Subject: Six-axis robot arm for our spray cells

Hello,

We build spray cells for furniture and metalware factories and need a six-axis industrial robot arm to carry the gun. We fit 1,500 a year. The arm must reach 1.45 m from its turning axis to the wrist centre and carry 10 kg, centred 100 mm ahead of the tool flange and 50 mm off its axis. Speeds are 180, 180 and 185°/s on the three axes that move the arm, then 385, 400 and 460°/s at the wrist. It must turn half a turn either way, and also swing over to work behind itself. A path should repeat within 1 mm at the flange.

It stands upright on our pedestals, whose tops are 750 by 550 mm. Each has three M16 threads, 240 mm ahead of the turning axis and 108 mm behind it, 207 mm to either side. Guide sleeves of 25 mm stand 8 mm proud round the rear two. Our hoist allows 320 kg. Tools fit ISO 9409-1-40-4-M6. Our cabinet holds the 400 V drives and sends 24 V and a serial line through one cable, with an M36 panel socket.

The cells run two shifts for eight years at 5 to 40 °C. The coatings are water-based and there is no explosive zone, but overspray settles everywhere, so keep the arm's own wiring out of it. Our air and paint hoses run outside. If the power fails, every axis must hold, and a fitter must be able to free one axis at a time from the base.

We aim at €11,000 per arm, without cabinet and gun. The maker is a machine shop with a foundry and its own gear cutting. It can't grind gear teeth, and its boring heads end at 100 mm.

Regards,
Purchasing, spray cells

---

## What the shoulder has to hold

The worst pose is the arm stretched out level. I estimate 18 kg for the lower arm and 32 kg for the upper arm with its wrist. The payload sits 700 + 600 + 65 + 100 = 1,465 mm from the shoulder.

Holding torque: 9.81 × (10 × 1.465 + 32 × 0.85 + 18 × 0.35) ≈ 472 Nm.

Inertia is about 47 kg m², so a 1,000 Nm start gives (1,000 − 472) / 47 ≈ 11 rad/s² before rotor inertia. At the wrist, the payload's lever is √(165² + 50²) = 172 mm, or 17 Nm.

## Where the links and motors go

| Choice | Taken | Alternative, and why it loses |
|---|---|---|
| Elbow drive | Motor at the elbow | A motor at the shoulder with a parallel link saves 2.9 kg × 9.81 × 0.6 m = 17 Nm, but the link stops the upper arm swinging over |
| Lower arm | One limb, on the right | A fork needs a second support at each joint, and covers the side from which the elbow motors are fitted |
| Wrist motors | In the elbow | Two motors, 60 mm square and 105 mm long, don't fit beside the gears in a wrist 116 mm across and 92 mm high |
| Arm material | Aluminium | In iron the limb's casting weighs about 26 kg instead of 10 and adds 16 × 9.81 × 0.35 ≈ 55 Nm, half of what the shoulder drive has to spare |
| Main reduction | Two spur stages, made in-house | Bought compact reducers put much of the €11,000 outside a shop that cuts gears |

Shoulder and elbow stand 700 mm apart, elbow and wrist 600 mm, and the shoulder is 150 mm ahead of the turning axis.

## Torque, axis by axis

A 4.8 Nm motor needs about 100:1 just to hold 472 Nm. One stage with a 13-tooth, module 2 pinion at 128:1 would need a wheel over 3 m across. Two stages, 153/12 and 131/13, give 128.5:1 with an output wheel of 264 mm.

| Axis | Holding need, Nm | Ratio | Motor × ratio, Nm | Rated / peak, Nm |
|---|---|---|---|---|
| 1 | none when level | 128.5 | 617 | 580 / 1,500 |
| 2 | 472 | 128.5 | 617 | 580 / 1,500 |
| 3 | 122 | 85.5 | 205 | 190 / 340 |
| 4 | 17 | 60.1 | 38 | 36 / 90 |
| 5 | 20 | 41.3 | 26 | 22 / 45 |
| 6 | 5 | 31.9 | 20 | 8 / 20 |

Axis 5 also bears the reaction of the flange's drive, 5 × 11/17 ≈ 3 Nm. The controller limits the peaks of axis 3 and of the wrist. Axes 1 and 2 share axle, wheels, shafts and motor, which doubles the batch of each.

Each main axle runs in two taper roller bearings of 110 × 150 mm, whose lines of pressure meet the axis about 80 mm apart. A 1,500 Nm tilting moment loads them with 1,500 / 0.08 ≈ 19 kN, under a fifth of their dynamic rating of over 100 kN; preload and life have yet to be worked out. The lower arm is a box 86 mm wide with 9 mm walls. If the full 1,500 Nm bent its 108 mm high section near the elbow, the stress would be about 20 MPa; fatigue at its holes isn't worked out yet.

## Taking out play without grinding teeth

Play of 0.1 mm at the output wheel's 131 mm pitch radius becomes 1.1 mm at full reach, which alone breaks the 1 mm target. So the last-stage teeth of axes 1 to 4 taper by 0.75° a flank, and a wave spring pushes the floating intermediate shaft into mesh.

At rated torque the tooth force is 580 / 0.131 = 4.4 kN. The taper turns 4,400 × tan 0.75° = 58 N of it into thrust, against 110 N from the spring. At peak the thrust is 150 N, so friction must hold the other 40 N. If a test shows that it doesn't, the spring must be stiffer.

The teeth are hobbed, hardened and lapped in pairs at fixed centres. Motors 1 to 4 shift in their seats to set the first mesh.

## A slim wrist driven from the elbow

Two toothed belts turn a 15 mm tube and an 8 mm rod inside it. In the wrist, spur gears lead to a side shaft in each cheek, and bevel pairs drive the tilt on one side and the flange on the other. The bevels keep a little play: 0.09 mm on the tilt wheel is about 0.16 mm at the flange.

Motor 5 has a pulley of 18 teeth. With the same pulley, motor 6 would need 4,890 rpm for its own axis, 2,750 more for axis 5 and another 64 × 64/18 ≈ 230 for axis 4, when all three run flat out in the adverse sense. So its pulley has 36 teeth, and its belt is longer: (4,890 + 2,750 + 230) / 2 = 3,935 rpm, still with 20 Nm.

## Wiring away from overspray

The harness runs through the hollow axles, with 70 mm bores at axes 1 and 2 and 42 mm at axis 3. Acetal liners keep it off the metal. Their collars are trapped at the joint, because acetal loses its press fit in the cold.

Clips on both sides of each of these three joints let loose wires take the motion as twist. On axis 3, ±155° over the 266 mm nearest the axis would be 583°/m, which the resolver cable has yet to prove in a torsion test; if it fails, the clips must move apart.

A box behind the axle holds the resolver board, its battery and six brake release buttons. Placed there, it keeps the base narrow enough for the pedestal. Your hoses run outside, in conduits clipped to the frame and the elbow, then bare along the forearm.

## Materials and processes at 1,500 a year

| Pieces | Material | Process, and what it asks |
|---|---|---|
| Base, frame, two gear covers, tilt body | Ductile iron | Sand cast and milled; draft, cores for the hollow ones, 2 to 3 mm stock |
| Lower arm, elbow housing and cover, neck, forearm, fork, flat covers | Aluminium A356 | Sand cast and milled; hardened washers under the link screws |
| Gears, intermediate shafts, elbow axle | 16MnCr5 | Turned, toothed, case-hardened; bores and journals ground |
| Main axles, spindle, trunnions, tool flange | 42CrMo4 | Turned and ground |
| Drive tube; drive rod | 42CrMo4; hardened shaft steel | Sawn from ground shafting, ends machined |
| Motor and harness brackets, shim, damper plates | S235 | Laser-cut, bent where needed |
| Wrist covers, bearing carrier | Aluminium 6061-T6 | Turned |
| Gaskets, damper pads | NBR | Die-cut |
| Liners, gauge cover | Acetal | Turned; cut from sheet |

The 150 mm bearing seats lie beyond the boring heads, so they are jig-ground: 4 × 1,500 = 6,000 a year, which the shop has yet to confirm. Looser seats of 104 to 140 mm can be milled round. The 110 mm seat at the elbow is honed.

Motors with brakes and resolvers, bearings, seals, belts, pulleys, springs and screws are bought. Motors 1 to 4 reach into oil and come with a shaft seal.

## Building and servicing it

1. Press bearing cones onto axles and cups into housings at the bench.
2. Put axle 1 into the frame already meshed with its shaft, since one bearing cone reaches behind the intermediate wheel. Axle 2 gets that cone last.
3. Close the gear covers, then screw the gearbox to the base from below.
4. Fit the main motors and the lower arm. Build the upper arm with its wrist at the bench and screw it on.
5. Draw in the harness, close the covers, test for leaks and fill with oil.

Both belts are tensioned from the open side of the elbow: one by slots, the other by a shim. Oil plugs and the lower arm's end caps are reached from outside.

## Check against the brief

| Target | Verdict |
|---|---|
| Reach 1.45 m | Met: 150 + 700 + 600 = 1,450 mm |
| 10 kg payload | Holding torque met on every axis; gear life to be worked out and tested |
| Speeds | To be tested: axes 1, 2 and 4 need about 3,850 rpm at the motor, and axis 6 up to 3,935 when axes 4 to 6 run flat out in the adverse sense. The motors' ratings hold at 1,500 W / 4.8 Nm, or about 3,000 rpm, so their maker must first confirm speed and torque above it |
| Half a turn either way | Met: a tilting stop pin acts about 2° beyond 180° |
| Work behind itself | Met: the lower arm goes back to level, and its stop acts about 2° later |
| Repeat within 1 mm | To be tested |
| 320 kg | Specified at 250 kg; my sum of the pieces is nearer 276 kg. Both pass; to be weighed |
| Pedestal 750 × 550 mm | Met: 661 × 484 mm with the socket |
| Bolts, sleeves, tool flange, socket | Met: 18.5 mm holes 240 mm ahead and 108 mm behind, the rear two 207 mm to either side; 25 mm seats 9 mm deep for the 8 mm sleeves; four M6 on a 40 mm circle round a 25 mm recess; M36 thread |
| Wiring out of overspray | Missed at motors 1 and 2, which have short jacketed cables outside. A sealed hood must enclose each motor's cables and sockets, and leave its case free to cool; its shape, and its seals on the motor and the casting, have to be worked out |
| Hold and release | A brake for each axis; holding to be tested. A button frees each brake, but needs 24 V. In case the cabinet's supply fails too, a 24 V battery pack of 2 Ah comes with each arm: the fitter locks the cabinet's main switch off, waits until the drives have discharged, and plugs the pack into the base's socket in place of the cabinet's cable. A brake draws 0.7 A at most, so even half the charge frees it for 1 / 0.7 ≈ 1.4 hours. The manual must have the pack kept charged, and the arm propped before a button is pressed, as a freed axis can drop. Freeing axis 4 or 5 also turns the axes beyond it, which misses "one axis at a time" and stays open until you answer the question below. If your fitters can't accept it, axes 5 and 6 need brakes at their own joints instead of on their motors |
| Eight years, 5 to 40 °C | To be tested |
| €11,000 | Not costed; the shop's hours and the suppliers' prices are needed. Own gears, shared axles and sand castings serve it |

Weak spots, all still open:

- **Gear flanks.** I estimate 1,070 MPa at rated torque, 1,410 at a 1,000 Nm start and 1,730 at peak, for steel that endures 1,300 to 1,500. The peak is for emergency stops and the hardest starts only. It still exceeds that strength, so the flanks' life under the counted peaks must be worked out; if it falls short of eight years, the controller must cap the peak or the gears must be wider.
- **Lapping and press quenching.** Both need trials in this shop.
- **End stops.** At full speed the arm carries ½ × 47 × 3.14² ≈ 230 J about axis 2, too much for the rubber pads. They cushion slow run-ins. About axis 1 its inertia is 10 × 1.615² + 32 × 1² + 18 × 0.5² ≈ 63 kg m², which makes 310 J on a bare steel pin; the rotors add to both. The stops of axes 1 to 3 must catch the loaded arm at full speed: they need crush blocks that give way only beyond the working range. The blocks' size and the pin's strength have to be worked out and tested.
- **Belts.** The wrist brakes sit behind them, so a broken belt frees its axis and the gun can drop. To end that hazard, the wrist needs brakes on the tube and the rod; stronger belts would only make it rarer. The manual must set an interval for changing the belts, taken from an endurance test, and have the gun propped before anyone works under it.

The model below still lacks two things, and both hold up its release: the cable hoods, and end stops that catch the arm at full speed. The open points on gear flanks and belts hold it up too. Can your fitters accept that freeing axis 4 or 5 also turns the axes beyond it?

design.py (build123d, millimetres) builds the pieces and their assembly, and ends with product, the parts list, where each made piece names the folder of its shop programs. Its other words: bodies: what moves as one, the first standing still; joins: how the copies of a body hold; joints: a tree, each at 0 in the pose drawn; stops: copies that meet at the end of a range; couples: gears, screws, belts and cables; followers: pushed along until they touch; cables: drawn only; order: each copy with the way it comes from, and how far; show: about six seconds of the product at work; stands: false if it is held, hung or bolted down; mounted: what a wall, door or bench holds; yearly: how many are made in a year; spec: the ratings, loads, sizes and flows of such a product; drives: what moves each axis; tools: tool points with their payload; harnesses: wires and cables with their ends, holds and runs, cut to length; tolerances: datums, sizes and fits that matter, by piece. Part 1 of 5:

FILE: design.py
"""Six-axis industrial arm, 1.45 m reach, with spur-geared main axes, hollow axles and a spray gun."""
import functools
import math
from collections import namedtuple

from build123d import *


# ---------------------------------------------------------------- how sizes are listed
PLAN, SIDE, FRONT = Plane.XY, Plane.XZ, Plane.YZ  # levels count upward, to the robot's right, and forward
Gear = namedtuple("Gear", "module teeth shift")
Taper = namedtuple("Taper", "way even relief", defaults=[0])  # teeth thicken upward (+1) or downward (-1), are nominal at level even, and thin again over the length relief
Bevel = namedtuple("Bevel", "module teeth mate face shift apex", defaults=[0])
Ring = namedtuple("Ring", "bore outside width")  # bearings, seals, washers
Key = namedtuple("Key", "width height length")  # DIN 6885 A
Keyseat = namedtuple("Keyseat", "key shaft middle")
Profile = namedtuple("Profile", "outside inside")  # a turned piece: (diameter, level) along its axis
Cut = namedtuple("Cut", "kind plane spot d start end")  # bore, seat, groove, drill, ream or tap, from level to level
Land = namedtuple("Land", "plane corners start end")  # a milled face or pocket, from level start down to end
Bolting = namedtuple("Bolting", "plane spots size length head joint")  # levels under the heads and of the joint
Port = namedtuple("Port", "plane spot face end")  # of an oil plug: levels of its seat and of the end of its hole
Doweling = namedtuple("Doweling", "plane spots d length joint")
Train = namedtuple("Train", "pinion wheel motor_pinion needle ball spring key journal teeth rim hub recess seat hub_d shank pin reach relief")
Motor = namedtuple("Motor", "flange body corner plate holes hole pilot nose stator brake length shaft stub")

PITCH = {3: 0.5, 4: 0.7, 5: 0.8, 6: 1, 8: 1.25, 10: 1.5, 32: 1.5, 36: 1.5}  # M32 x 1.5 is the gland thread of EN 60423
CLEARANCE = {3: 3.4, 4: 4.5, 5: 5.5, 6: 6.6, 8: 9, 10: 11, 16: 18.5}
CAP_HEAD = {3: (5.5, 2.5), 4: (7, 3), 5: (8.5, 4), 6: (10, 5), 8: (13, 6), 10: (16, 8)}  # ISO 4762: head, key
WASHER = {6: Ring(6.4, 12, 1.6), 8: Ring(8.4, 16, 1.6), 10: Ring(10.5, 20, 2)}  # ISO 7089, 300 HV
HEAVY_WASHER = {6: Ring(6.4, 14, 2), 8: Ring(8.4, 20, 3)}  # 300 HV, on the aluminium of neck and wrist
LEAD_IN = 0.5
EDGE_BREAK = 0.3  # on the cut edges of housings and covers that a hand meets; it isn't drawn
PRESS, LIGHT_PRESS = 0.03, 0.02  # interference of ground steel hubs
SHRINK = 0.09  # interference of the output wheels, the liners, the wrist covers and the bearing carrier
GLUE_GAP = 0.03
CUP_FIT, CONE_FIT, NEEDLE_FIT, BALL_FIT = 0.04, 0.02, 0.03, 0.01  # so much tighter than nominal are the seats of bearings: P7, m6, R6, and M6 or k5
ALUMINIUM_CUP_FIT = 0.09  # cups in aluminium stay tight when the housing runs warm; they go into a casting heated to 100 C
SLIDE_FIT = 0.015  # so much wider than nominal are the seats in which a spring shifts an outer ring: G6
CAP_FIT = 0.3  # rubber-coated caps are so much over their nominal size
END_PLAY = 0.05
DIAMOND_LAND, DIAMOND_FLANK = 0.3, 30  # of a diamond pin: width of its two lands, in diameters, and slope of its flats
DIAMOND_FIT, DIAMOND_PLAY = 0.02, 0.01  # its shank is r6 and its head g6, both in H7
BACKLASH = 0.02  # of each plain spur wheel, in modules
PRESSURE_ANGLE = 20
STOCK = 3  # machining stock on castings
GASKET, GASKET_GAP = 1.2, 1  # NBR of 50 Shore A; the faces of the oil rooms meet metal to metal, with flange sealant
O_RING_CORD, O_RING_GROOVE = 2.5, (3.4, 2)


def polar(r, angle, centre=(0, 0)):
    return centre[0] + r * math.cos(math.radians(angle)), centre[1] + r * math.sin(math.radians(angle))


def bolt_circle(d, count, first=0, centre=(0, 0)):
    return [polar(d / 2, first + 360 * k / count, centre) for k in range(count)]


def grown(corners, by):
    return [(u, v, r + by) for u, v, r in corners]


def oblong(u0, u1, v0, v1, r):
    """An outline is a list of corner circles (u, v, radius), anticlockwise; a negative radius is a hollow corner."""
    (u0, u1), (v0, v1) = sorted((u0, u1)), sorted((v0, v1))
    return [(u0 + r, v0 + r, r), (u1 - r, v0 + r, r), (u1 - r, v1 - r, r), (u0 + r, v1 - r, r)]


def centres(a, b):
    return a.module * (a.teeth + b.teeth) / 2


def tip(gear):
    return gear.module * (gear.teeth + 2 + 2 * gear.shift)


def stepped(start, *steps, inside=False):
    """A shaft or bore from level start through steps (diameter, end level), with a lead-in on each outer corner."""
    points, out = [], -1 if inside else 1
    for k, (d, end) in enumerate(steps):
        before, after = (steps[i][0] if 0 <= i < len(steps) else d - 9 * out for i in (k - 1, k + 1))
        lead = d - 2 * LEAD_IN * out
        points += [(lead, start), (d, start + LEAD_IN)] if (d - before) * out > 3 * LEAD_IN else [(d, start)]
        points += [(d, end - LEAD_IN), (lead, end)] if (d - after) * out > 3 * LEAD_IN else [(d, end)]
        start = end
    return points


def bored(start, *steps):
    return stepped(start, *steps, inside=True)


def cuts(kind, plane, spots, d, start, end):
    return [Cut(kind, plane, spot, d, start, end) for spot in spots]


def line_bore(plane, spot, start, *steps):
    """Bores in line, each (kind, diameter, floor level), each starting on the floor of the one before."""
    return [Cut(kind, plane, spot, d, top, floor) for (kind, d, floor), top in zip(steps, [start, *(s[2] for s in steps)])]


def notch(plane, centre, angle, inner, outer, start, end):
    """A radial sync mark, 2.5 wide; an axis is at its calibration angle when its two marks line up."""
    return Land(plane, [(*polar(side * 0.25, angle + 90, polar(r, angle, centre)), 1) for r, side in ((inner, -1), (outer, -1), (outer, 1), (inner, 1))], start, end)


def outward(bolting):
    return math.copysign(1, bolting.head - bolting.joint)


def through(bolting, recess=0, top=0):
    """Clearance holes, with counterbores of diameter recess from level top."""
    b = bolting
    holes = cuts("drill", b.plane, b.spots, CLEARANCE[b.size], b.head, b.joint - outward(b) * 0.5)
    return (cuts("bore", b.plane, b.spots, recess, top, b.head) if recess else []) + holes


def tapped(bolting):
    b = bolting
    return cuts("tap", b.plane, b.spots, b.size, b.joint, b.head - outward(b) * (b.length + 2 * PITCH[b.size]))


def reamed(doweling, way, depth=0):
    d = doweling
    return cuts("ream", d.plane, d.spots, d.d, d.joint, d.joint + way * (depth or d.length / 2 + 0.5))


# ---------------------------------------------------------------- axes
SHOULDER = (150, 486.5)  # axis 2: ahead of axis 1, above the floor
LOWER_ARM = 700
FOREARM = 600
FLANGE_FACE = 65
CENTRE, ELBOW = (0, 0), (LOWER_ARM, 0)
POSE = {1: -62, 2: 45.5, 3: 10.5, 4: -30, 5: -22, 6: 35}
RANGE = {1: (-180, 180), 2: (-90, 150), 3: (-245, 65), 4: (-200, 200), 5: (-115, 115), 6: (-400, 400)}
SPEED = {1: 180, 2: 180, 3: 185, 4: 385, 5: 400, 6: 460}

# ---------------------------------------------------------------- gear trains
# The last stage of axes 1 to 4 runs without play: its teeth taper in thickness, and a wave spring pushes the floating intermediate shaft
# into mesh on both flanks; it outweighs the taper's thrust at rated torque. The wheels are press-quenched, and bores and journals are ground true to the pitch circle.
# A pair is matched to float within 1 mm, and is accepted if its shaft moves less than 0.5 mm in one turn of the wheel (0.02 of run-out).
# The hardened flanks are lapped to that in pairs, at their fixed centres on a bench fixture, and not ground
TOOTH_TAPER = 0.75  # degrees, on each flank
MOTOR_PLAY = 0.4  # motors 1 to 4 shift in their seats, and are pushed into a tight mesh before their screws are tightened
OUTPUT_GEAR, ELBOW_GEAR, ROLL_GEAR = Gear(2, 131, -0.5), Gear(1.5, 101, -0.5), Gear(1.5, 71, -0.5)
# Levels along an intermediate shaft count from the middle of the output wheel; reach: from there to the motor's flange.
LARGE = Train(pinion=Gear(2, 13, 0.5), wheel=Gear(1, 153, -0.5), motor_pinion=Gear(1, 12, 0.5), needle=Ring(18, 24, 16), ball=Ring(17, 47, 14),
              spring=Ring(37, 45, 3.4), key=Key(6, 6, 14), journal=-37, teeth=-17, rim=(19, 33), hub=42, recess=3, seat=20, hub_d=34, shank=16, pin=(4, 24), reach=98, relief=6.5)
SMALL = Train(pinion=Gear(1.5, 13, 0.5), wheel=Gear(0.8, 121, -0.45), motor_pinion=Gear(0.8, 11, 0.45), needle=Ring(14, 20, 12), ball=Ring(12, 28, 8),
              spring=Ring(22.6, 27.4, 2.5), key=Key(4, 4, 10), journal=-28, teeth=-13, rim=(15, 26), hub=31, recess=2, seat=15, hub_d=24, shank=11, pin=(3, 16), reach=47, relief=5.5)
FLOAT = 2  # room beyond the journal and the teeth of an intermediate shaft
# Motors 1 to 4 reach into the oil, and are bought with a lip seal on the shaft
MAIN_MOTOR = Motor(flange=110, body=100, corner=55, plate=10, holes=125, hole=9, pilot=80, nose=22, stator=120, brake=170, length=206, shaft=24, stub=52)
BEARING_NOSE = (50, 41)  # diameter and reach of the nose that carries a main motor's front bearing close to its pinion
MOTOR_RIB, MOTOR_HOOD = (18, 4), (24, 34, 30)  # on a main motor's flanks, and over the leads of its resolver
ELBOW_MOTOR = Motor(flange=80, body=76, corner=40, plate=8, holes=90, hole=5.5, pilot=50, nose=3, stator=78, brake=106, length=125, shaft=16, stub=11)
ROLL_MOTOR = Motor(flange=60, body=58, corner=31, plate=7, holes=70, hole=4.5, pilot=40, nose=3, stator=60, brake=87, length=105, shaft=16, stub=11)
WRIST_MOTOR = ROLL_MOTOR._replace(hole=4, shaft=8, stub=34)
PINION_GRIP, NECK_RADIUS = 2, 30  # shank diameters in the rotor; radius of the blend from the teeth's root to the shank
LINER_COLLAR, LINER_ROOM = (3, 3), 0.5  # a liner's collar: so much over the axle's bore, and its length; its recess is so much wider and deeper


def shaft_taper(t):
    return Taper(1, t.teeth + 3 * t.pinion.module, t.relief)


def near_end(bearing, level, spigot):
    """An axle up to the shoulder of its near bearing: a spigot, a lead-in cone for the seal (DIN 3760), and a seal track that the bearing passes freely."""
    track, seat, d = bearing.bore - TRACK_RELIEF, bearing.bore + CONE_FIT, spigot - SPIGOT_PLAY
    return [(d - 2 * LEAD_IN, -SPIGOT), (d, LEAD_IN - SPIGOT), (d, 0), (track, bearing.bore - spigot), (track, level - 1), (seat, level - 1), (seat, level + bearing.width)]


def far_end(bearing, level, nose, end):
    track, seat = bearing.bore - TRACK_RELIEF, bearing.bore + CONE_FIT
    return [(seat, level - bearing.width), (seat, level + 1), (track, level + 1), (track, end - bearing.bore + nose), (nose, end)]


def liner_profile(bore, start, axle_end, end):
    """A plastic tube with flared mouths, pressed into an axle, keeps the harness off the metal; its collar is shut in between the axle and the base or arm"""
    flare, (over, length) = ((4, 0), (7, 1.5), (8, 4)), LINER_COLLAR
    return Profile(stepped(start, (bore - 2, -SPIGOT), (bore + over, length - SPIGOT), (bore + SHRINK, axle_end - 4), (bore - 2, end)),
                   [*((bore - under, start + deep) for under, deep in flare), *((bore - under, end - deep) for under, deep in flare[::-1])])


def axle_bore(bore, end):
    """With the recess for the liner's collar at the near end."""
    over, length = LINER_COLLAR
    return bored(-SPIGOT, (bore + over + LINER_ROOM, length + LINER_ROOM - SPIGOT), (bore, end))


# Axles 1 and 2; levels count from the face of the base or of the lower arm.
MAIN_BEARING, MAIN_SEAL = Ring(110, 150, 25), Ring(110, 130, 12)
CAGE_ROOM = {110: (140, 4.5), 80: (104, 3.5), 55: (74, 3)}  # by bore: diameter and depth kept free behind the cup of a taper roller bearing
MAIN_SHIM, ELBOW_SHIM = Ring(140, 149.8, 0.5), Ring(104, 109.8, 0.5)  # chosen at assembly, to preload the bearings
SPIGOT, SPIGOT_PLAY, AXLE_END, AXLE_BORE, AXLE_SPIGOT, TRACK_RELIEF = 4, 0.1, 178, 70, 104, 0.15
MAIN_SEALS, MAIN_BEARINGS, OUTPUT_RIM = (6, 174), (24, 157), (76, 108)  # outer faces
OUTPUT_MIDDLE, OUTPUT_BORE = sum(OUTPUT_RIM) / 2, 125
OUTPUT_KEY = Keyseat(Key(8, 7, 20), OUTPUT_BORE, OUTPUT_MIDDLE)
AXLE_CIRCLE = 90
AXLE_SPOTS = [spot for k, spot in enumerate(bolt_circle(AXLE_CIRCLE, 12)) if k % 6]
AXLE_BOLTS = Bolting(PLAN, AXLE_SPOTS, 10, 35, -SPIGOT - 18, -SPIGOT)
AXLE_PIN = Doweling(PLAN, [(-AXLE_CIRCLE / 2, 0)], 8, 20, -SPIGOT)
MAIN_SHOULDERS = (MAIN_BEARINGS[0] + MAIN_BEARING.width, MAIN_BEARINGS[1] - MAIN_BEARING.width)
MAIN_AXLE = Profile([*near_end(MAIN_BEARING, MAIN_BEARINGS[0], AXLE_SPIGOT),
                     *stepped(MAIN_SHOULDERS[0], (120, OUTPUT_RIM[0] - 6), (131, OUTPUT_RIM[0]), (OUTPUT_BORE + SHRINK, OUTPUT_RIM[1]), (120, MAIN_SHOULDERS[1])),
                     *far_end(MAIN_BEARING, MAIN_BEARINGS[1], AXLE_SPIGOT, AXLE_END)], axle_bore(AXLE_BORE, AXLE_END))
OUTPUT_WHEEL = Profile(stepped(OUTPUT_RIM[0], (tip(OUTPUT_GEAR), OUTPUT_RIM[1])), bored(OUTPUT_RIM[0], (OUTPUT_BORE, OUTPUT_RIM[1])))
OUTPUT_TAPER = Taper(-1, OUTPUT_MIDDLE + shaft_taper(LARGE).even)
MAIN_LINER = liner_profile(AXLE_BORE, -34, AXLE_END, 190)

# Axle 3, one piece with its wheel.
ELBOW_BEARING, ELBOW_SEAL = Ring(80, 110, 20), Ring(80, 100, 10)
ARM_BEARING, ARM_SEAL = Ring(55, 80, 17), Ring(55, 72, 8)
ELBOW_SEALS, ELBOW_BEARINGS, ELBOW_RIM, ELBOW_END, ELBOW_BORE = (4, 108), (18, 97), (39, 63), 111, 42
ELBOW_SPIGOT, ELBOW_NOSE = 75, 51
ELBOW_AXLE_BOLTS = Bolting(PLAN, bolt_circle(61, 8, 22.5), 8, 30, -SPIGOT - 16, -SPIGOT)
ELBOW_AXLE_PIN = Doweling(PLAN, [(30.5, 0)], 6, 16, -SPIGOT)
ELBOW_AXLE = Profile([*near_end(ELBOW_BEARING, ELBOW_BEARINGS[0], ELBOW_SPIGOT),
                      *stepped(ELBOW_BEARINGS[0] + ELBOW_BEARING.width, (90, ELBOW_RIM[0]), (tip(ELBOW_GEAR), ELBOW_RIM[1]), (64, ELBOW_BEARINGS[1] - ARM_BEARING.width)),
                      *far_end(ARM_BEARING, ELBOW_BEARINGS[1], ELBOW_NOSE, ELBOW_END)], axle_bore(ELBOW_BORE, ELBOW_END))
ELBOW_TAPER = Taper(-1, sum(ELBOW_RIM) / 2 + shaft_taper(SMALL).even)
ELBOW_LINER = liner_profile(ELBOW_BORE, -30, ELBOW_END, ELBOW_END + 2)


def shaft_profile(t):
    return Profile(stepped(t.journal, (t.needle.bore, t.teeth), (tip(t.pinion), t.rim[0] + t.recess), (t.seat + PRESS, t.hub), (t.ball.bore + BALL_FIT, t.hub + t.ball.width)), [])


def wheel_profile(t):
    return Profile(stepped(t.rim[0], (tip(t.wheel), t.rim[1]), (t.hub_d, t.hub - 0.5)), bored(t.rim[0], (round(0.78 * tip(t.wheel)), t.rim[0] + t.recess), (t.seat, t.hub - 0.5)))


def wheel_key(t):
    return Keyseat(t.key, t.seat, (t.rim[0] + t.recess + t.hub) / 2)


def pinion_teeth(t):
    """Levels of a motor pinion's teeth above the motor's flange."""
    return t.reach - t.rim[1] - 1, t.reach - t.rim[0] + 1


def pinion_profile(t, motor):
    """The neck blends from the root of the teeth into the shank without a step, clear of the hob."""
    start, end = pinion_teeth(t)
    shank, neck = t.shank - GLUE_GAP, tip(t.motor_pinion) - 4.6 * t.motor_pinion.module
    length = math.sqrt(NECK_RADIUS * (shank - neck))
    blend = [(round(neck + (shank - neck) * part ** 2, 2), round(start - length * part, 1)) for part in (1, 0.8, 0.6, 0.4)] + [(neck, start - 2), (neck, start)]
    return Profile([*stepped(motor.stub - PINION_GRIP * t.shank, (shank, motor.stub))[:2], *blend, *stepped(start, (tip(t.motor_pinion), end))], [])


def cross_hole(t, motor, d):
    """For the spring pin that ties a pinion to its rotor; d is the diameter that it crosses."""
    return Cut("drill", FRONT, (0, motor.stub - t.shank / 2), t.pin[0], d / 2 + 1, -d / 2 - 1)


def ball_floor(t):
    return t.hub + t.ball.width + t.spring.width


def needle_floor(t):
    return t.journal - FLOAT


# ---------------------------------------------------------------- base; x forward, y to the left
BASE_TOP, BASE_RIM, BASE_REAR, BASE_HALF = 125, 4, -360, 242
BASE_PLAN = [(40, 0, 232), (-135, 100, 135), (-135, -100, 135)]
BASE_ROWS = [(BASE_RIM, 0, 0), (92, -5, 10), (120, -125, 0)]  # level, growth of the outline, radius of the edge
BASE_HOLLOW = [(-20, -9, 0), (82, -15, 8), (107, -125, 0)]
BASE_LAND, BASE_STEP = 420, 1.5  # a raised round land on the sloping top
BOX_WALL, BOX_FRONT, BOX_HALF, BOX_FLOOR = -355, -168, 146, 16
BOX_INSIDE = BOX_WALL + 10
BOX_ROOM = oblong(BOX_INSIDE, BOX_FRONT - 16, -130, 130, 12)
WING_FRONT, WING_FOOT, WING_TOP = -160, 19, 122
RAMP_FOOT, RAMP_TOP, RAMP_LEDGE, RAMP_SIDES = -338, -262, 48, (160, 216)
WELL, WELL_CAP, TUNNEL = 134, Ring(0, 140, 13), (50, 24, 92)  # tunnel: half width, floor, roof
FOOT_SPOTS, FOOT_TOP = [(-108, 207), (-108, -207), (240, 0)], 35
FOOT_POCKETS = [*(oblong(-147, -66, side * 180, side * 270, 12) for side in (1, -1)), oblong(213, 300, -40, 40, 12)]
FOOT_BOLTS, FOOT_WASHER = Bolting(PLAN, FOOT_SPOTS, 16, 60, FOOT_TOP, 0), Ring(17, 30, 3)
GUIDE_SEATS = cuts("ream", PLAN, FOOT_SPOTS[:2], 25, 0, 8)  # under the rear feet, for the guide sleeves of the pedestal
WING_HOLES = [(x, side * y) for side in (1, -1) for x, y in ((-311, 172), (-311, 204), (-240, 172), (-240, 204))]
LIMIT_HOLES, LIMIT_LEVEL = [(x, side * y) for side in (1, -1) for x, y in ((-56, 207), (53, 203))], 95  # for optional stops that shorten the range of axis 1
# The stop pin of axis 1 tilts in its slot, so that one lug under the frame is stopped just past half a turn either way
STOP_PIN_SPOT, STOP_PIVOT, STOP_EDGE, STOP_FLOOR, STOP_TILT, STOP_SHANK = (180, -12), 80, 108, 63, 19, 22
STOP_PIN = Profile(stepped(-12, (STOP_SHANK, 36), (30, 42), (18, 80)), [])
STOP_DOWEL, STOP_DOWEL_START = (10, 50), STOP_PIN_SPOT[0] - 23
STOP_PIN_EYE = Cut("drill", FRONT, CENTRE, STOP_DOWEL[0] + 0.2, STOP_SHANK / 2, -STOP_SHANK / 2 - 1)
STOP_REACH = (STOP_EDGE - STOP_PIVOT) * math.tan(math.radians(STOP_TILT)) + STOP_SHANK / 2 / math.cos(math.radians(STOP_TILT))
STOP_SLOT = [(STOP_PIN_SPOT[0], STOP_PIN_SPOT[1] + side * (STOP_REACH - r), r) for side in (-1, 1) for r in [STOP_SHANK / 2 + 0.5]]
STOP_LUG, STOP_LUG_END = oblong(-STOP_PIN_SPOT[0] - 18, 18 - STOP_PIN_SPOT[0], -STOP_PIN_SPOT[1] - 9, 9 - STOP_PIN_SPOT[1], 4), 146
MARK_RADIUS, MARK_ANGLE, MARK_TOP = 252, 135, 136  # sync mark of axis 1, which is calibrated at -45 degrees; the other axes at 0
GAUGE_COVER, GAUGE_SHEET = oblong(-222, -166, 192, 224, 10), 12
GAUGE_PINS = Doweling(PLAN, [(-210, 208), (-178, 208)], 6, 16, WING_TOP - 2)  # locate the calibration gauge on its milled seat, and hold the cover
GAUGE_COVER_HOLES = cuts("drill", PLAN, GAUGE_PINS.spots, GAUGE_PINS.d - 0.1, 0, GAUGE_PINS.length / 2 + 0.5)
LID_PLAN, LID_TOP = oblong(BASE_REAR, BOX_FRONT, -BOX_HALF - 3, BOX_HALF + 3, 20), 138
LID_FACE = BASE_TOP + GASKET_GAP
LID_BOLTS = Bolting(PLAN, [(x, y) for x in (-343, -181) for y in (-132, 132)] + [(-349, 55), (-349, -55), (-176, 0)], 5, 14, LID_FACE + 4, BASE_TOP)
LID_LABEL, EARTH_LABEL = oblong(-322, -266, -56, 56, 2), [(-104, 38, 9)]
BASE_BOLTS = AXLE_BOLTS._replace(head=BASE_TOP + AXLE_BOLTS.head, joint=BASE_TOP - SPIGOT)
BASE_PIN = AXLE_PIN._replace(joint=BASE_TOP - SPIGOT)
PANEL_SPOT, PANEL_SIZE, PANEL_SHEET = (-58, 95), (142, 46), 3
PANEL_SPOTS = [(PANEL_SPOT[0] + y, PANEL_SPOT[1] + z) for y in (-48, 48, 0) for z in (-15, 15)]
PANEL_BUSH, BUSH_COLLAR = Ring(4.2, 6, 2.5), Ring(4.2, 10, 1)  # the screws clamp through bushes, which set the membrane's squeeze
PANEL_BOLTS = Bolting(FRONT, PANEL_SPOTS[:4], 4, 25, BOX_WALL - PANEL_BUSH.width - BUSH_COLLAR.width, BOX_WALL)
PANEL_MIDDLE_BOLTS = PANEL_BOLTS._replace(spots=PANEL_SPOTS[4:], length=12)
SOCKET_SPOT, SOCKET_THREAD = (68, 42), 36
EARTH_SPOT, EARTH_BAR = (-50, 34), (40, 14, 5)
EARTH_BOLTS = Bolting(FRONT, [(EARTH_SPOT[0] + y, EARTH_SPOT[1]) for y in (-13, 13)], 5, 12, BOX_WALL - EARTH_BAR[2], BOX_WALL)
# Boards, battery and clips in the connector box
BOARD, STANDOFF, BOSS_TOP = 1.6, 12, 28
BRAKE_BOARD, BRAKE_SPACER = (112, 44), Ring(4.3, 8, 4)  # on the milled inside of the wall: the buttons end 1 mm behind the membrane
BRAKE_BOARD_LEVEL = BOX_INSIDE + BRAKE_SPACER.width
BUTTON_PITCH, BUTTON_HEIGHT = 16, 13
MEASURE_BOARD, MEASURE_SPOT = (130, 90), (-262, -74)
MEASURE_HOLES = [(x, y) for x in (-59, 59) for y in (-39, 39)]
MEASURE_SPOTS = [(MEASURE_SPOT[0] + x, MEASURE_SPOT[1] + y) for x, y in MEASURE_HOLES]
BATTERY_SPOT, BATTERY = (-234, 106), (54, 30, 20)
BATTERY_BOLTS = Bolting(PLAN, [(BATTERY_SPOT[0] + x, BATTERY_SPOT[1]) for x in (-32, 32)], 4, 10, BOSS_TOP + 2, BOSS_TOP)
CLIP_TAB = 2
BASE_CLIP = Bolting(PLAN, [(-205, 16), (-290, 80)], 5, 10, BOSS_TOP + 14 + CLIP_TAB, BOSS_TOP + 14)
EARTH_RAIL, RAIL_SPOT, RAIL_WAYS, RAIL_PITCH = (90, 10, 10), (-285, -14), 9, 7  # one terminal for each earth wire
RAIL_BOLTS = Bolting(PLAN, [(RAIL_SPOT[0] + x, RAIL_SPOT[1]) for x in (-39, 39)], 5, 20, BOSS_TOP + EARTH_RAIL[2], BOSS_TOP)
RAIL_TERMINALS = [RAIL_SPOT[0] + (k - (RAIL_WAYS - 1) / 2) * RAIL_PITCH for k in range(RAIL_WAYS)]

# ---------------------------------------------------------------- frame
HUB_FACE = 146  # from the middle plane to the lower arm
WHEEL_1, WHEEL_2 = BASE_TOP + OUTPUT_MIDDLE, HUB_FACE - OUTPUT_MIDDLE
SHAFT_1 = polar(centres(OUTPUT_GEAR, LARGE.pinion), 157.5)
MOTOR_1 = polar(centres(LARGE.wheel, LARGE.motor_pinion), 115, SHAFT_1)
SHAFT_2 = polar(centres(OUTPUT_GEAR, LARGE.pinion), -74.5, SHOULDER)
MOTOR_2 = polar(centres(LARGE.wheel, LARGE.motor_pinion), -64, SHAFT_2)
MOTOR_1_FACE = WHEEL_1 + LARGE.reach
MOTOR_2_FACE = WHEEL_2 + sum(LARGE.rim) - LARGE.reach
SPLIT_1, SPLIT_2, DECK, FRAME_WALL = 197, 90, 300, 8
SKIRT_PLAN = [(0, 0, 158), (*MOTOR_1, 86), (-250, 10, 45)]
DECK_PLAN = [(0, 0, 135), (*MOTOR_1, 80), (-246, 10, 40)]
GEARCASE = [(*SHAFT_2, 120), (229, 541, 80), (*SHOULDER, 174)]
GEARCASE_FLOOR, GEARCASE_RIM = 34, 21
RIB_FACES, RIB_MIDDLE = (35, 45), 40
RIB = [(-207, 285, 5), (120, 285, 5), (100, 593, 5), (-24, 410, 188)]
EYE, EYE_SPOT, EYE_HOLE, EYE_FACE = [(-58, 597, 5), (60, 597, 5), (90, 642, 5), (-6, 645, 27)], (-2, 628), 32, 76
MOTOR_PLATE = [(178, 193, 12), (290, 215, 35), (301, 450, 24), (280, 535, 28), (178, 330, 12)]
REAR_PAD, REAR_PAD_FACE = oblong(-6, 26, 213, 248, 4), -299
FRONT_PAD, FRONT_PAD_FACE = (262, 440), 326
FRONT_PLATE = oblong(-47, -30, FRONT_PAD[0] + 3, FRONT_PAD[1] - 3, 2)
FRONT_SHEET, FRONT_WASHER = 2, Ring(4.3, 12, GASKET)  # rubber washers bed the plate on the raw casting
FRONT_BOLTS = Bolting(FRONT, [(-38.5, z) for z in (FRONT_PAD[0] + 14, FRONT_PAD[1] - 14)], 4, 8, FRONT_PAD_FACE + GASKET_GAP + FRONT_SHEET, FRONT_PAD_FACE)
MOTOR_BULGE, MOTOR_FOOT = [(232, 266, 75)], oblong(233, 273, 162, 200, 5)
CABLE_CASE = [(-92, 306, 12), (135, 306, 12), (*SHOULDER, 96), (-84, 362, 20)]
CABLE_FACE, CABLE_FLOOR, CABLE_COVER_TOP = -110, 311, -130
COVER_1_BOLTS = Bolting(PLAN, [*(polar(148.5, a) for a in (-111, -84, -52, -17, 17, 52)), (-48, 170), *(polar(76.5, a, MOTOR_1) for a in (80, 140)),
                               (-265, 80), (-283, -3), (-206, -52), (-134, -93)], 8, 30, SPLIT_1 - 16, SPLIT_1)
COVER_1_PINS = Doweling(PLAN, [polar(148.5, 0), (-240, -33)], 8, 20, SPLIT_1)
COVER_1_BOTTOM, NECK, NECK_BOTTOM = 165, 200, BASE_TOP + 3
COVER_1_RECESS, COVER_2_RECESS = 22, 26  # round the screws' heads
RECESS_WALL = 6  # of the cast boss between each recess and the oil
MARK_LUG = oblong(-256, -234, -8, 8, 4)
COVER_2_BOLTS = Bolting(SIDE, [*(polar(163, a, SHOULDER) for a in (45, 79, 111, 143, 175, 209)), (69, 329),
                               *(polar(109, a, SHAFT_2) for a in (237, 278, 334)), (298, 398), (298, 493)], 8, 25, SPLIT_2 + 12, SPLIT_2)
COVER_2_PINS = Doweling(SIDE, [polar(109, 306, SHAFT_2), polar(163, 185.5, SHOULDER)], 8, 20, SPLIT_2)
COVER_2_ROWS = [(SPLIT_2 - STOCK, 0, 0), (104, -1, 7), (116, -22, 50), (125, -72, 0)]
COVER_2_PAD = [(-50, 452, 10), (42, 475, 10), (42, 501, 10), (-50, 524, 10)]  # for an optional limit switch
PAD_HOLES = [(22, 502), (22, 473)]
CABLE_BOLTS = Bolting(SIDE, [(-80, 316), (22, 316), (136, 316), *(polar(86, a, SHOULDER) for a in (-25, 45, 115)), (10, 469), (-90, 368)], 6, 16, CABLE_FACE - 7, CABLE_FACE)
MOTOR_1_BOLTS = Bolting(PLAN, bolt_circle(MAIN_MOTOR.holes, 4, 45, MOTOR_1), 8, 25, MOTOR_1_FACE + MAIN_MOTOR.plate, MOTOR_1_FACE)
MOTOR_2_BOLTS = Bolting(SIDE, bolt_circle(MAIN_MOTOR.holes, 4, 45, MOTOR_2), 8, 25, MOTOR_2_FACE - MAIN_MOTOR.plate, MOTOR_2_FACE)
FILL_1, DRAIN_1 = Port(PLAN, (-225, 52), DECK + 3, DECK - 11), Port(PLAN, (-215, 95), COVER_1_BOTTOM - 4, COVER_1_BOTTOM + 10)
# Two cored windows open the room behind the upper cup of axis 1: the air leaves, and the oil rises into the rollers.
# It is filled to 35 mm under the plug's seat (6.3 litres), which leaves 1.4 litres of air for it to expand into.
# The seal above the windows, and the shielded ball bearing in its blind seat, are packed with grease
OIL_WINDOW = oblong(-11, 11, BASE_TOP + MAIN_BEARINGS[1] - 6, BASE_TOP + MAIN_BEARINGS[1] + 4, 3)
FILL_2 = Port(SIDE, (272, 450), 23, GEARCASE_FLOOR + 3)  # also the oil level of axis 2: the output wheel, both bearings and both seals dip
DRAIN_2 = Port(PLAN, (188, -42), 183, 240)
MOTOR_SOCKET = 85  # behind the flange of a main motor
FRAME_CLIPS = Bolting(SIDE, [(-6, 402), (38, 462)], 5, 10, -48 - CLIP_TAB, -48)
GLAND, GLAND_BORE = 32, 21  # the bore passes the inner plugs of a motor's two cables
POWER_CABLE, SIGNAL_CABLE, RESOLVER_CABLE = 6.4, 3.5, 3.4
GLAND_INSERT, GLAND_WAYS = (2, 12), [(4, POWER_CABLE), (-5, SIGNAL_CABLE)]  # levels of the slit rubber insert; offset and diameter of its two holes
GLAND_SEAL = Ring(GLAND, GLAND + 6, GASKET)
GLANDS = [Cut("tap", FRONT, (48, 335), GLAND, -106, -91), Cut("tap", FRONT, (16, 356), GLAND, 198, 156)]  # to motors 1 and 2
FEED_CONDUIT, ARM_CONDUIT = 64, 35  # carry the gun's hoses
CONDUIT_CLIPS = Bolting(SIDE, [(-197, 378), (-92, 539)], 5, 10, 28 - CLIP_TAB, 28)
RATING_PLATE, WARNING_SIGN = oblong(-208, -94, 324, 397, 2), oblong(-166, -32, 433, 523, 2)
RATING_SHEET, PLATE_RIVET = 0.8, (2, 5)
RIVET_HOLES = cuts("drill", SIDE, [(x, z) for x in (-203, -99) for z in (329, 392)], PLATE_RIVET[0], RIB_FACES[1], RIB_FACES[1] - PLATE_RIVET[1])

# ---------------------------------------------------------------- lower arm; x from axis 2 to axis 3
ARM_FACES, ARM_PARTING, ARM_WALL = (150, 236), 166, 9
ARM_ROWS = [(0, -80, 80), (100, -77, 84), (200, -70, 82), (330, -62, 72), (480, -56, 59), (600, -53, 55), (LOWER_ARM, -49, 52)]  # x, lower and upper edge
SHOULDER_HUB = [(HUB_FACE - STOCK, 85, 0), (ARM_PARTING, 87, 0), (226, 84, 20), (249, 72, 0)]  # level, radius, edge
ELBOW_HUB = [(HUB_FACE - STOCK, 73, 0), (ARM_PARTING, 75, 0), (195, 67, 40), (249, 65, 2)]
SHOULDER_CAP, ELBOW_CAP, ACCESS_CAP, ACCESS_SPOT = Ring(0, 125, 12), Ring(0, 120, 12), Ring(0, 62, 7), (400, 0)
SHOULDER_HUB_FACE = 245
SHOULDER_CAP_FLOOR, ELBOW_CAP_FLOOR = SHOULDER_HUB_FACE - SHOULDER_CAP.width, ELBOW_HUB[-1][0] - ELBOW_CAP.width
SHOULDER_BOLTS = AXLE_BOLTS._replace(plane=SIDE, head=HUB_FACE - AXLE_BOLTS.head, joint=HUB_FACE + SPIGOT)
SHOULDER_PIN = AXLE_PIN._replace(plane=SIDE, joint=HUB_FACE + SPIGOT)
ELBOW_BOLTS = Bolting(SIDE, [(LOWER_ARM + u, v) for u, v in ELBOW_AXLE_BOLTS.spots], 8, 30, HUB_FACE - ELBOW_AXLE_BOLTS.head, HUB_FACE + SPIGOT)
ELBOW_PIN = Doweling(SIDE, [(LOWER_ARM + u, v) for u, v in ELBOW_AXLE_PIN.spots], 6, 16, HUB_FACE + SPIGOT)
SHOULDER_LUG, ELBOW_LUG = oblong(92, 118, -62, 62, 8), oblong(LOWER_ARM - 113, LOWER_ARM - 93, -9, 9, 5)  # meet the dampers
FOOT_CLIP = Bolting(SIDE, [(44, 0)], 5, 10, 200 + CLIP_TAB, 200)
MIDDLE_CLIP = Bolting(SIDE, [(ACCESS_SPOT[0], -6)], 5, 10, 218 - CLIP_TAB, 218)  # behind the access cap, so that axis 3 has a long stretch of harness to twist
ARM_BOND = Bolting(SIDE, [(ACCESS_SPOT[0], 9)], 5, 10, MIDDLE_CLIP.joint - 1, MIDDLE_CLIP.joint)  # earths the arm
# A damper is a steel plate with a rubber pad bonded to each flank; a sleeve, bonded in it and sunk into the cover, takes the blow off its screw
Damper = namedtuple("Damper", "inner outer half plate_half angle level sleeve washer")
SHOULDER_DAMPER = Damper(98, 137, 25, 13, 239, 128, Ring(8.4, 18, 20), Ring(8.4, 22, 2))
ELBOW_DAMPER = Damper(93, 113, 19, 10, 0, 130, Ring(6.4, 12, 20), Ring(6.4, 15, 1.2))
DAMPER_SHEET, SLEEVE_SUNK = 12, 8
SHOULDER_DAMPER_BOLT, ELBOW_DAMPER_BOLT = (
    Bolting(SIDE, [polar((d.inner + d.outer) / 2, d.angle, centre)], size, length, d.level + DAMPER_SHEET + d.washer.width, d.level - SLEEVE_SUNK)
    for d, centre, size, length in ((SHOULDER_DAMPER, SHOULDER, 8, 35), (ELBOW_DAMPER, CENTRE, 6, 30)))

# ---------------------------------------------------------------- upper arm; x from axis 3 along axis 4
WHEEL_3, WHEEL_4 = HUB_FACE - sum(ELBOW_RIM) / 2, 129
SHAFT_3 = polar(centres(ELBOW_GEAR, SMALL.pinion), 180)
MOTOR_3, MOTOR_3_TURN = polar(centres(SMALL.wheel, SMALL.motor_pinion), 250, SHAFT_3), 70
SHAFT_4 = polar(centres(ROLL_GEAR, SMALL.pinion), 261)
MOTOR_4, MOTOR_4_TURN = polar(centres(SMALL.wheel, SMALL.motor_pinion), 10, SHAFT_4), 38
MOTOR_3_FACE, MOTOR_4_FACE = WHEEL_3 - SMALL.reach, WHEEL_4 - SMALL.reach
SPLIT_3, SPLIT_4, PARTITION, ROOM_FACE, ROOM_FLOOR, HOUSING_WALL = 107, 173, WHEEL_4 - SMALL.hub, -92, 54, 7
MOTOR_ROOM = [(114, -105, 18), (96, 62, 34), (0, 58, 55), (-145, 93, 20), (-10, 6, 180), (-122, -99, 27)]
ELBOW_CASE = [(4, -4, 91), (6, 4, 90), (-10, 60, 42), (-138, 82, 18), (-12, 2, 164), (-129, -67, 30)]
ELBOW_CASE_ROOT = [(6, -26, 93), (8, 6, 95), *grown(MOTOR_ROOM[2:], -4)]
ELBOW_GEAR_ROOM, ELBOW_GEAR_FLOOR = [(0, 0, 80.5), (*SHAFT_3, 61.5)], 65
ELBOW_RELIEF, ELBOW_RELIEF_FLOOR = [(0, 0, 79), (*SHAFT_3, 28)], WHEEL_3 - SMALL.teeth + FLOAT  # in the cover, over the wheel and the floating pinion
ELBOW_DOME = [(0, 0, 89), (-90, 3, 76)]
NOSE_ROOT = [(-98, -36, 10), (-10, -68, 28), (64, -78, 27), (71, 30, 20), (45, 68, 30), (-83, 58, 25)]
NECK_FLANGE = [(-51, -40, 12), (-10, -68, 26), (64, -77, 26), (70, 22, 20), (45, 47, 20), (-46, 47, 17)]
ROLL_ROOM = [(0, 0, 57.5), (*SHAFT_4, 20), (38, -85, 9), (73, -58, 9), (60, -5, 9)]
COVER_3_BOLTS = Bolting(SIDE, [(-160, 3), (-110, 68), (-82, 72), (-26, 88), (50, 71), (85, 18), (85, -18), (50, -71), (-26, -84), (-110, -64)], 6, 25, SPLIT_3 + 12, SPLIT_3)
COVER_3_PINS = Doweling(SIDE, [(-139, 74), (37, 80)], 6, 16, SPLIT_3)
ELBOW_PORTS = [Port(SIDE, spot, 129, 113) for spot in ((-128, 35), (-130, -26))]
ROLL_PORTS = [Port(SIDE, (148, -34), -88, -68), Port(SIDE, (148, 0), -88, -62)]
NECK_BOLTS = Bolting(FRONT, [(-51, -42), (-54, 38), (-41, 54), (46, 53), (78, 18), (72, -85), (-10, -88)], 6, 25, SPLIT_4 + 11, SPLIT_4)
NECK_PINS = Doweling(FRONT, [(62, 38), (58, -92)], 6, 16, SPLIT_4)
ROOM_BOLTS = Bolting(SIDE, [(112, 77), (0, 104.5), (-151, 100), (-181, 6), (-130, -112), (0, -116), (118, -109)], 5, 16, ROOM_FACE - 7, ROOM_FACE)
MOTOR_COVER_TOP, MOTOR_COVER_STEP = -122, -106
COVER_BULGE = [(92, -90, 18), (92, 66, 16), (0, 48, 48), (-138, 72, 18), (-148, -58, 18), (-50, -92, -14), (-18, -90, 18)]
COVER_CLIP = Bolting(SIDE, [(-105, -28)], 5, 10, MOTOR_COVER_TOP - CLIP_TAB, MOTOR_COVER_TOP)
MOTOR_3_BOLTS = Bolting(SIDE, bolt_circle(ELBOW_MOTOR.holes, 4, MOTOR_3_TURN + 45, MOTOR_3), 5, 16, MOTOR_3_FACE - ELBOW_MOTOR.plate, MOTOR_3_FACE)
MOTOR_4_BOLTS = Bolting(FRONT, bolt_circle(ROLL_MOTOR.holes, 4, MOTOR_4_TURN + 45, MOTOR_4), 4, 14, MOTOR_4_FACE - ROLL_MOTOR.plate, MOTOR_4_FACE)
ROOM_CLIP = Bolting(SIDE, [(-84, 28)], 5, 10, 10 - CLIP_TAB, 10)
ROOM_BOND = Bolting(SIDE, [(-122, 52)], 5, 10, ROOM_CLIP.joint - 1, ROOM_CLIP.joint)  # earths the upper arm
SERVICE_SPOT, SERVICE_LEVEL, SERVICE_CAP = (58, -112), 96, Ring(0, 47, 7)  # capped way into the motor room, for optional cables
NECK_FLANGE_FRONT, NECK_END, NECK_ROOT, NECK_TIP = 193, 312, 118, 101
ROLL_MARK = (NECK_TIP / 2 - 1.5, NECK_TIP / 2 + 2)
# Axis 4 inside the neck
ROLL_BEARINGS, ROLL_SEAL, ROLL_NUT = (197, 279), Ring(65, 85, 10), Ring(55, 75, 11)  # KM11, M55 x 2
ROLL_RIM, ROLL_BORE = (WHEEL_4 - 10, WHEEL_4 + 10), 45
ROLL_KEY = Keyseat(Key(6, 6, 14), ROLL_BORE, WHEEL_4)
ROLL_TAPER = Taper(1, WHEEL_4 - shaft_taper(SMALL).even)
NUT_FACE = ROLL_BEARINGS[0] - ARM_BEARING.width
ROLL_THREAD = (NUT_FACE - 14, NUT_FACE - 1)
TUBE_START, TUBE_END, COLLAR = NECK_END + 1, 457, 127
TUBE_BOLTS = Bolting(FRONT, bolt_circle(48, 6), 6, 25, TUBE_START + SPIGOT + 12, TUBE_START + SPIGOT)
TUBE_PIN = Doweling(FRONT, [polar(24, 90)], 6, 16, TUBE_BOLTS.joint)
TUBE_BEARING, TUBE_SEAL, CARRIER_SEAL = Ring(15, 32, 9), Ring(15, 35, 7), Ring(15, 26, 7)
SPINDLE_SEAL = Ring(15, 32, 7)  # keeps the oil of axis 4 out of the hollow spindle
TUBE_BEARINGS = (ROLL_RIM[0] + SPINDLE_SEAL.width + 1, TUBE_END - TUBE_BEARING.width)  # the drive tube floats in the rear one
SPINDLE_SEATS = (ARM_BEARING.bore + BALL_FIT, ARM_BEARING.bore + CONE_FIT)  # the nut shifts the rear cone
SPINDLE = Profile(stepped(ROLL_RIM[0], (ROLL_BORE + PRESS, ROLL_RIM[1]), (51, ROLL_THREAD[0]), (ROLL_NUT.bore, ROLL_THREAD[1]), (52, NUT_FACE + 3), (SPINDLE_SEATS[0], ROLL_BEARINGS[0]),
                          (54, ROLL_BEARINGS[1]), (SPINDLE_SEATS[1], ROLL_BEARINGS[1] + ARM_BEARING.width), (ROLL_SEAL.bore, TUBE_BOLTS.joint)),
                  bored(ROLL_RIM[0], (TUBE_BEARING.outside, TUBE_BEARINGS[0] + TUBE_BEARING.width), (25, TUBE_BOLTS.joint)))  # the wheel, pressed on over this seat, closes it by 0.02
CARRIER_D, CARRIER_BACK, CARRIER_SEAL_LEVEL, CARRIER_START = 78, TUBE_END - 16, TUBE_END - 18, TUBE_END - 21
CARRIER_FRONT = TUBE_END - 6  # its rim stands back from the side shafts' screws
CARRIER = Profile(stepped(CARRIER_START, (50, CARRIER_BACK), (CARRIER_D + SHRINK, CARRIER_FRONT), (48, TUBE_END)),
                  bored(CARRIER_START, (20, CARRIER_SEAL_LEVEL), (CARRIER_SEAL.outside, TUBE_BEARINGS[1]), (TUBE_BEARING.outside - BALL_FIT, TUBE_END)))
# Belts and drive shafts of axes 5 and 6
BELT_PITCH, BELT_LENGTH, BELT_WIDTH, BELT_CORD, BELT_BACK = 3, 261, 9, 0.38, 1.2  # HTD 3M
MOTOR_PULLEY, SHAFT_PULLEY, PULLEY_WIDTH, PULLEY_HUB = 18, 64, 11, 8
BELT_CENTRES = 65.3
LARGE_PULLEY, LONG_BELT, LONG_CENTRES = 36, 285, 66.15  # of motor 6, which also has to make up for the turning of axes 4 and 5
MOTOR_5_WAY, MOTOR_6_WAY, PULLEY_5_TURN = 96, 34, 90
MOTOR_5, MOTOR_6 = polar(BELT_CENTRES, MOTOR_5_WAY), polar(LONG_CENTRES, MOTOR_6_WAY)
BRACKET_FACE, BRACKET_SHEET, BRACKET_TOE, BRACKET_FOOT = 36, 5, 102, (4, 70)
# Both belts are tensioned from the open side of the room: that of axis 5 by sliding the bracket in its slots, that of axis 6 by the shim chosen for its foot.
BRACKET_SHIM, BRACKET_SLOT = 1, 4
BRACKET_SOLE = BRACKET_SHIM - ROOM_FACE
BRACKET_TOP, BRACKET_BEND = BRACKET_SOLE + BRACKET_SHEET, BRACKET_SOLE - BRACKET_SHEET
BRACKET_PLATE = [(-39, 33), (22, 33), (22, BRACKET_FOOT[0]), *((BRACKET_BEND, z) for z in BRACKET_FOOT), (30, 97), (-39, 97)]
BRACKET_BOLTS = Bolting(SIDE, [(91, z) for z in (15, 37, 59)], 6, 16, -BRACKET_TOP, ROOM_FACE)
# An angle on the bracket's foot clips the harness on axis 3, at the far side of the room, so that it twists over a long straight stretch
STAY_SHEET, STAY_BACK, STAY_END, STAY_EDGES = 3, 8, 70, (-28, 2)
STAY_TOP = BRACKET_TOP + STAY_SHEET
STAY_FOOT = [(STAY_BACK + 2 * STAY_SHEET, STAY_EDGES[0]), (34, STAY_EDGES[0]), (78, 6), (78, 22), (46, 22), (26, STAY_EDGES[1]), (STAY_BACK + 2 * STAY_SHEET, STAY_EDGES[1])]
STAY_BOLTS = Bolting(SIDE, [(x, 14) for x in (54, 70)], 4, 8, -STAY_TOP, -BRACKET_TOP)
STAY_CLIP = Bolting(FRONT, [(STAY_END + 8, -20)], 5, 10, STAY_BACK - CLIP_TAB, STAY_BACK)
WRIST_MOTOR_BOLTS = Bolting(FRONT, [s for m in (MOTOR_5, MOTOR_6) for s in bolt_circle(WRIST_MOTOR.holes, 4, 45, m)], 4, 12, BRACKET_FACE + BRACKET_SHEET, BRACKET_FACE)
BELT_5, BELT_6 = 59, 46  # rear faces of the toothed rims
DRIVE_TUBE, DRIVE_ROD, ROD_NEEDLE = Ring(11, 15, TUBE_END - BELT_5), 8, Ring(8, 12, 10)
TUBE_CIRCLIP = Ring(14.3, 18.7, 1)  # DIN 471; it and the pinion hold the front bearing between them

TUBE_GROOVE, TUBE_GROOVE_END = Ring(TUBE_CIRCLIP.bore, DRIVE_TUBE.outside, 1.1), TUBE_BEARINGS[1] - BELT_5
SET_SCREW, SET_SCREW_LEVEL, FLAT_DEPTH = (4, 5), PULLEY_WIDTH + PULLEY_HUB / 2, 0.4
Flat = namedtuple("Flat", "shaft start end")  # under a pulley's set screw
TUBE_FLAT, ROD_FLAT, MOTOR_FLAT = Flat(DRIVE_TUBE.outside, SET_SCREW_LEVEL - 3, SET_SCREW_LEVEL + 3), Flat(DRIVE_ROD, 2, 8), Flat(WRIST_MOTOR.shaft, 14, WRIST_MOTOR.stub)

# ---------------------------------------------------------------- wrist; x from the wrist centre, y along axis 5
WRIST_BACK, WRIST_POCKET = TUBE_END - FOREARM, -120
WRIST_ROWS = [(WRIST_BACK - STOCK, 63.5, 63.5, 2), (-134, 63.5, 63.5, 2), (-120, 63, 62, 2.1), (-100, 58, 56, 2.6), (-75, 55, 50, 3.4), (-45, 54, 46, 4), (-20, 54, 44, 4), (0, 54, 43, 4)]  # x, half width, half height, fullness
CHEEK, CHEEK_FACE, CHEEK_FLOOR, FORK_HALF, FORK_ROOT, BRIDGE_HALF = 92, 58, 36, 22, -33, 20
WRIST_BOLTS = Bolting(FRONT, [(0, 48), (0, -48)], 8, 45, WRIST_BACK + 26, WRIST_BACK)
WRIST_PINS = Doweling(FRONT, [(24, 45), (-24, -45)], 6, 16, WRIST_BACK)
WRIST_PLUGS, WRIST_PLUG_LEVEL = [(-92, 33), (-92, -33)], 44
MARK_PLATE, MARK_BOLTS = oblong(-65, -51, -18, 22, 5), Bolting(SIDE, [(-58, -10), (-58, 14)], 4, 8, 54, 52)
CENTRE_GEAR, SIDE_GEAR = Gear(1, 18, 0), Gear(1, 46, 0)
SIDE_OFFSET = centres(CENTRE_GEAR, SIDE_GEAR)
WRIST_GEAR_ROOM = [(side * SIDE_OFFSET, 0, tip(SIDE_GEAR) / 2 + 1.5) for side in (-1, 1)]
BEVEL_PINION, BEVEL_WHEEL = Bevel(1.5, 11, 50, 8, 0.15), Bevel(1.5, 50, 11, 8, -0.15, SIDE_OFFSET)
IDLER_BEVEL, FLANGE_BEVEL = Bevel(2, 11, 17, 7, 0), Bevel(2, 17, 11, 7, 0)
BEVEL_ADDENDUM, BEVEL_DEDENDUM, BEVEL_BACKLASH = 0.8, 1, 0.03  # stub teeth, in modules; the backlash is each gear's
# Each bevel pair is lapped after hardening and marked with its mounting distances; the shims are chosen by these before anything is pressed.
ROD_BEARING, SIDE_BEARING, SIDE_NEEDLE, SIDE_CIRCLIP = Ring(7, 22, 7), Ring(12, 28, 8), Ring(20, 26, 12), Ring(24, 29.4, 1.2)
SIDE_BEARING_LEVEL, SIDE_NEEDLE_LEVEL = WRIST_POCKET + 5, -57
SIDE_SHIM = Ring(22, 27.9, 0.5)  # one on each side of the outer ring, which slides in the fork; they set the pinion on its apex
SIDE_CLIP_LEVEL, SIDE_SEAT_FLOOR = SIDE_BEARING_LEVEL - SIDE_SHIM.width, SIDE_BEARING_LEVEL + SIDE_BEARING.width + SIDE_SHIM.width
SIDE_WHEEL_BACK, SIDE_WHEEL_LENGTH, SIDE_RIM, HUB_BORE = WRIST_BACK + 2, 19, 8, 12
# A side wheel slides onto its key; a screw in the shaft's end clamps wheel, spacer and inner ring against the shoulder.
SIDE_SPACER, SIDE_WASHER = Ring(12.2, 16, SIDE_BEARING_LEVEL - SIDE_WHEEL_BACK - SIDE_WHEEL_LENGTH), Ring(5.3, 15, 1.2)
SIDE_BOLT = Bolting(PLAN, [CENTRE], 5, 12, SIDE_WASHER.width - SIDE_WHEEL_BACK, -SIDE_WHEEL_BACK - 0.2)
WRIST_KEY = Key(4, 4, 10)
ROD_WASHER, IDLER_WASHER = Ring(8.2, 14, 0.95), Ring(12.2, 24, 1.45)
IDLER_GAP = IDLER_WASHER.width + END_PLAY
IDLER_SHIM = Ring(12.1, 24, 0.5)  # under the crown wheel; chosen from 0.1 to 0.9, in steps of 0.05, for an end play of 0.05 to 0.1
TUBE_TEETH, ROD_TEETH = (0, 10), (11, 21)  # levels from the end of the forearm tube
TUBE_SHANK = Ring(8.4, 12.5, 20)  # of the tube's pinion: pressed in, and keyed to a slot in the tube's end, which the bearing covers
TUBE_KEY, TUBE_SLOT = Keyseat(Key(2, 2, 6), TUBE_SHANK.outside, -5), Keyseat(Key(2, 3, 12), DRIVE_TUBE.outside, DRIVE_TUBE.width - 2.2)
ROD_SEAT, SIDE_SEAT = ROD_BEARING.bore + BALL_FIT / 2, SIDE_BEARING.bore + BALL_FIT
ROD_GRIP, SIDE_STUB = ROD_SEAT - LIGHT_PRESS, HUB_BORE - 0.01
TUBE_PINION = Profile(stepped(-TUBE_SHANK.width, (TUBE_SHANK.outside, TUBE_TEETH[0]), (tip(CENTRE_GEAR), TUBE_TEETH[1])), bored(-TUBE_SHANK.width, (TUBE_SHANK.bore, TUBE_TEETH[1])))
ROD_PINION = Profile(stepped(ROD_TEETH[0], (tip(CENTRE_GEAR), ROD_TEETH[1]), (11.5, WRIST_POCKET - WRIST_BACK)), bored(ROD_TEETH[0], (ROD_GRIP, WRIST_POCKET - WRIST_BACK)))
ROD_START, ROD_END = BELT_6 - PULLEY_HUB - 1, FOREARM + WRIST_POCKET + ROD_BEARING.width
ROD = Profile(stepped(0, (DRIVE_ROD, TUBE_END + ROD_TEETH[0] - ROD_START), (ROD_SEAT, ROD_END - ROD_START))[:-2] + [(ROD_SEAT, ROD_END - ROD_START)], [])  # its pinion is pressed up to the step
SIDE_WHEEL = Profile(stepped(0, (tip(SIDE_GEAR), SIDE_RIM), (20, SIDE_WHEEL_LENGTH)), bored(0, (HUB_BORE, SIDE_WHEEL_LENGTH)))
SIDE_KEY = Keyseat(WRIST_KEY, HUB_BORE, -SIDE_WHEEL_BACK - SIDE_WHEEL_LENGTH / 2)
TILT_BEARING, TILT_SEAL, IDLER_NEEDLE = Ring(40, 52, 7), Ring(40, 47, 4), Ring(12, 16, 10)
TILT_DRUM, TILT_HALF, TILT_NOSE, TILT_NOSE_END = 63, FORK_HALF - 0.5, 41, 55
# The tilt wheel is screwed and dowelled through its trunnion. The idler is built on the bench, and screwed in through holes in its crown wheel.
TRUNNION_IN, TRUNNION_OUT, CROWN_BACK, CROWN_HUB, CROWN_BORE, CROWN_DISH = 20, CHEEK_FLOOR + 3, 49, (44, 54), 10, 54
TRUNNION_CIRCLE, TRUNNION_RING = 32, (38, 1)  # the O-ring seals the joint, and the screw holes inside it
TRUNNION_BOLTS = Bolting(PLAN, [polar(TRUNNION_CIRCLE / 2, a) for a in (60, 120, 240, 300)], 4, 25, TRUNNION_OUT, TRUNNION_IN)
TILT_WHEEL_BOLTS = TRUNNION_BOLTS._replace(length=35, head=CROWN_BACK, joint=TRUNNION_OUT)
TRUNNION_PINS = Doweling(PLAN, bolt_circle(TRUNNION_CIRCLE, 2, 90), 4, 12, TRUNNION_IN)
TILT_WHEEL_PINS = TRUNNION_PINS._replace(joint=TRUNNION_OUT)
TILT_SHIM, BEVEL_SHIM = Ring(40.1, 43, 0.3), Ring(20.1, 25, 0.4)  # chosen at assembly, like the idler's shim, to set the bearings and the meshes
TRUNNION_SEAT, TRUNNION_STEP = TILT_BEARING.bore + BALL_FIT, TRUNNION_RING[0] + 0.4
RING_GLAND, RING_LEAD_IN = 1.3, (0.25, 0.7)  # length of the O-ring's step; depth and length of the 20 degree cone that enters the ring, its edges polished round (ISO 3601-2)
TRUNNION = [(TRUNNION_STEP - 2 * RING_LEAD_IN[0], TRUNNION_IN), (TRUNNION_STEP, TRUNNION_IN + RING_LEAD_IN[1]),
            (TRUNNION_STEP, TRUNNION_IN + RING_GLAND), (39.4, TRUNNION_IN + RING_GLAND), (TRUNNION_SEAT, TRUNNION_IN + 2.5),
            (TRUNNION_SEAT, CHEEK_FLOOR + TILT_SHIM.width), *stepped(CHEEK_FLOOR + TILT_SHIM.width, (44, TRUNNION_OUT))]
DRIVE_TRUNNION = Profile([*TRUNNION, (HUB_BORE - 0.02, TRUNNION_OUT), *stepped(TRUNNION_OUT, (HUB_BORE - 0.02, CROWN_BACK))[2:]], [])
IDLER_FACE = CROWN_HUB[0] - IDLER_SHIM.width - IDLER_GAP
IDLER_TRUNNION = Profile([*TRUNNION, (IDLER_WASHER.outside, TRUNNION_OUT), *stepped(TRUNNION_OUT, (IDLER_WASHER.outside, IDLER_FACE))[2:]], bored(TRUNNION_IN, (IDLER_NEEDLE.outside - NEEDLE_FIT, IDLER_FACE)))
OIL_WAY, OIL_WAY_SPOTS = 3, bolt_circle(TRUNNION_CIRCLE, 2)  # let the wrist's oil through the idler's trunnion into the tilt body, and the air out
CROWN_KEY = Keyseat(Key(3, 3, 8), CROWN_BORE, sum(CROWN_HUB) / 2)
WRIST_COVER_D, WRIST_COVER_SEAT = 80, 51
WRIST_COVER = Profile([*stepped(WRIST_COVER_SEAT, (WRIST_COVER_D + SHRINK, CHEEK_FACE)), (68, CHEEK_FACE), (66, CHEEK_FACE + 1), (38, CHEEK_FACE + 1), (36, CHEEK_FACE + 2)], [])
WRIST_COVER_CUTS = [Cut("bore", PLAN, CENTRE, 42, WRIST_COVER_SEAT, CROWN_HUB[1] + 1), *cuts("tap", PLAN, bolt_circle(60, 3), 3, CHEEK_FACE + 1, CHEEK_FACE - 3.5)]  # for a puller
GEAR_BEARING, FLANGE_BEARING, FLANGE_SEAL, TILT_CAP = Ring(20, 37, 9), Ring(20, 32, 7), Ring(24, 32, 4), Ring(0, 37, 5)
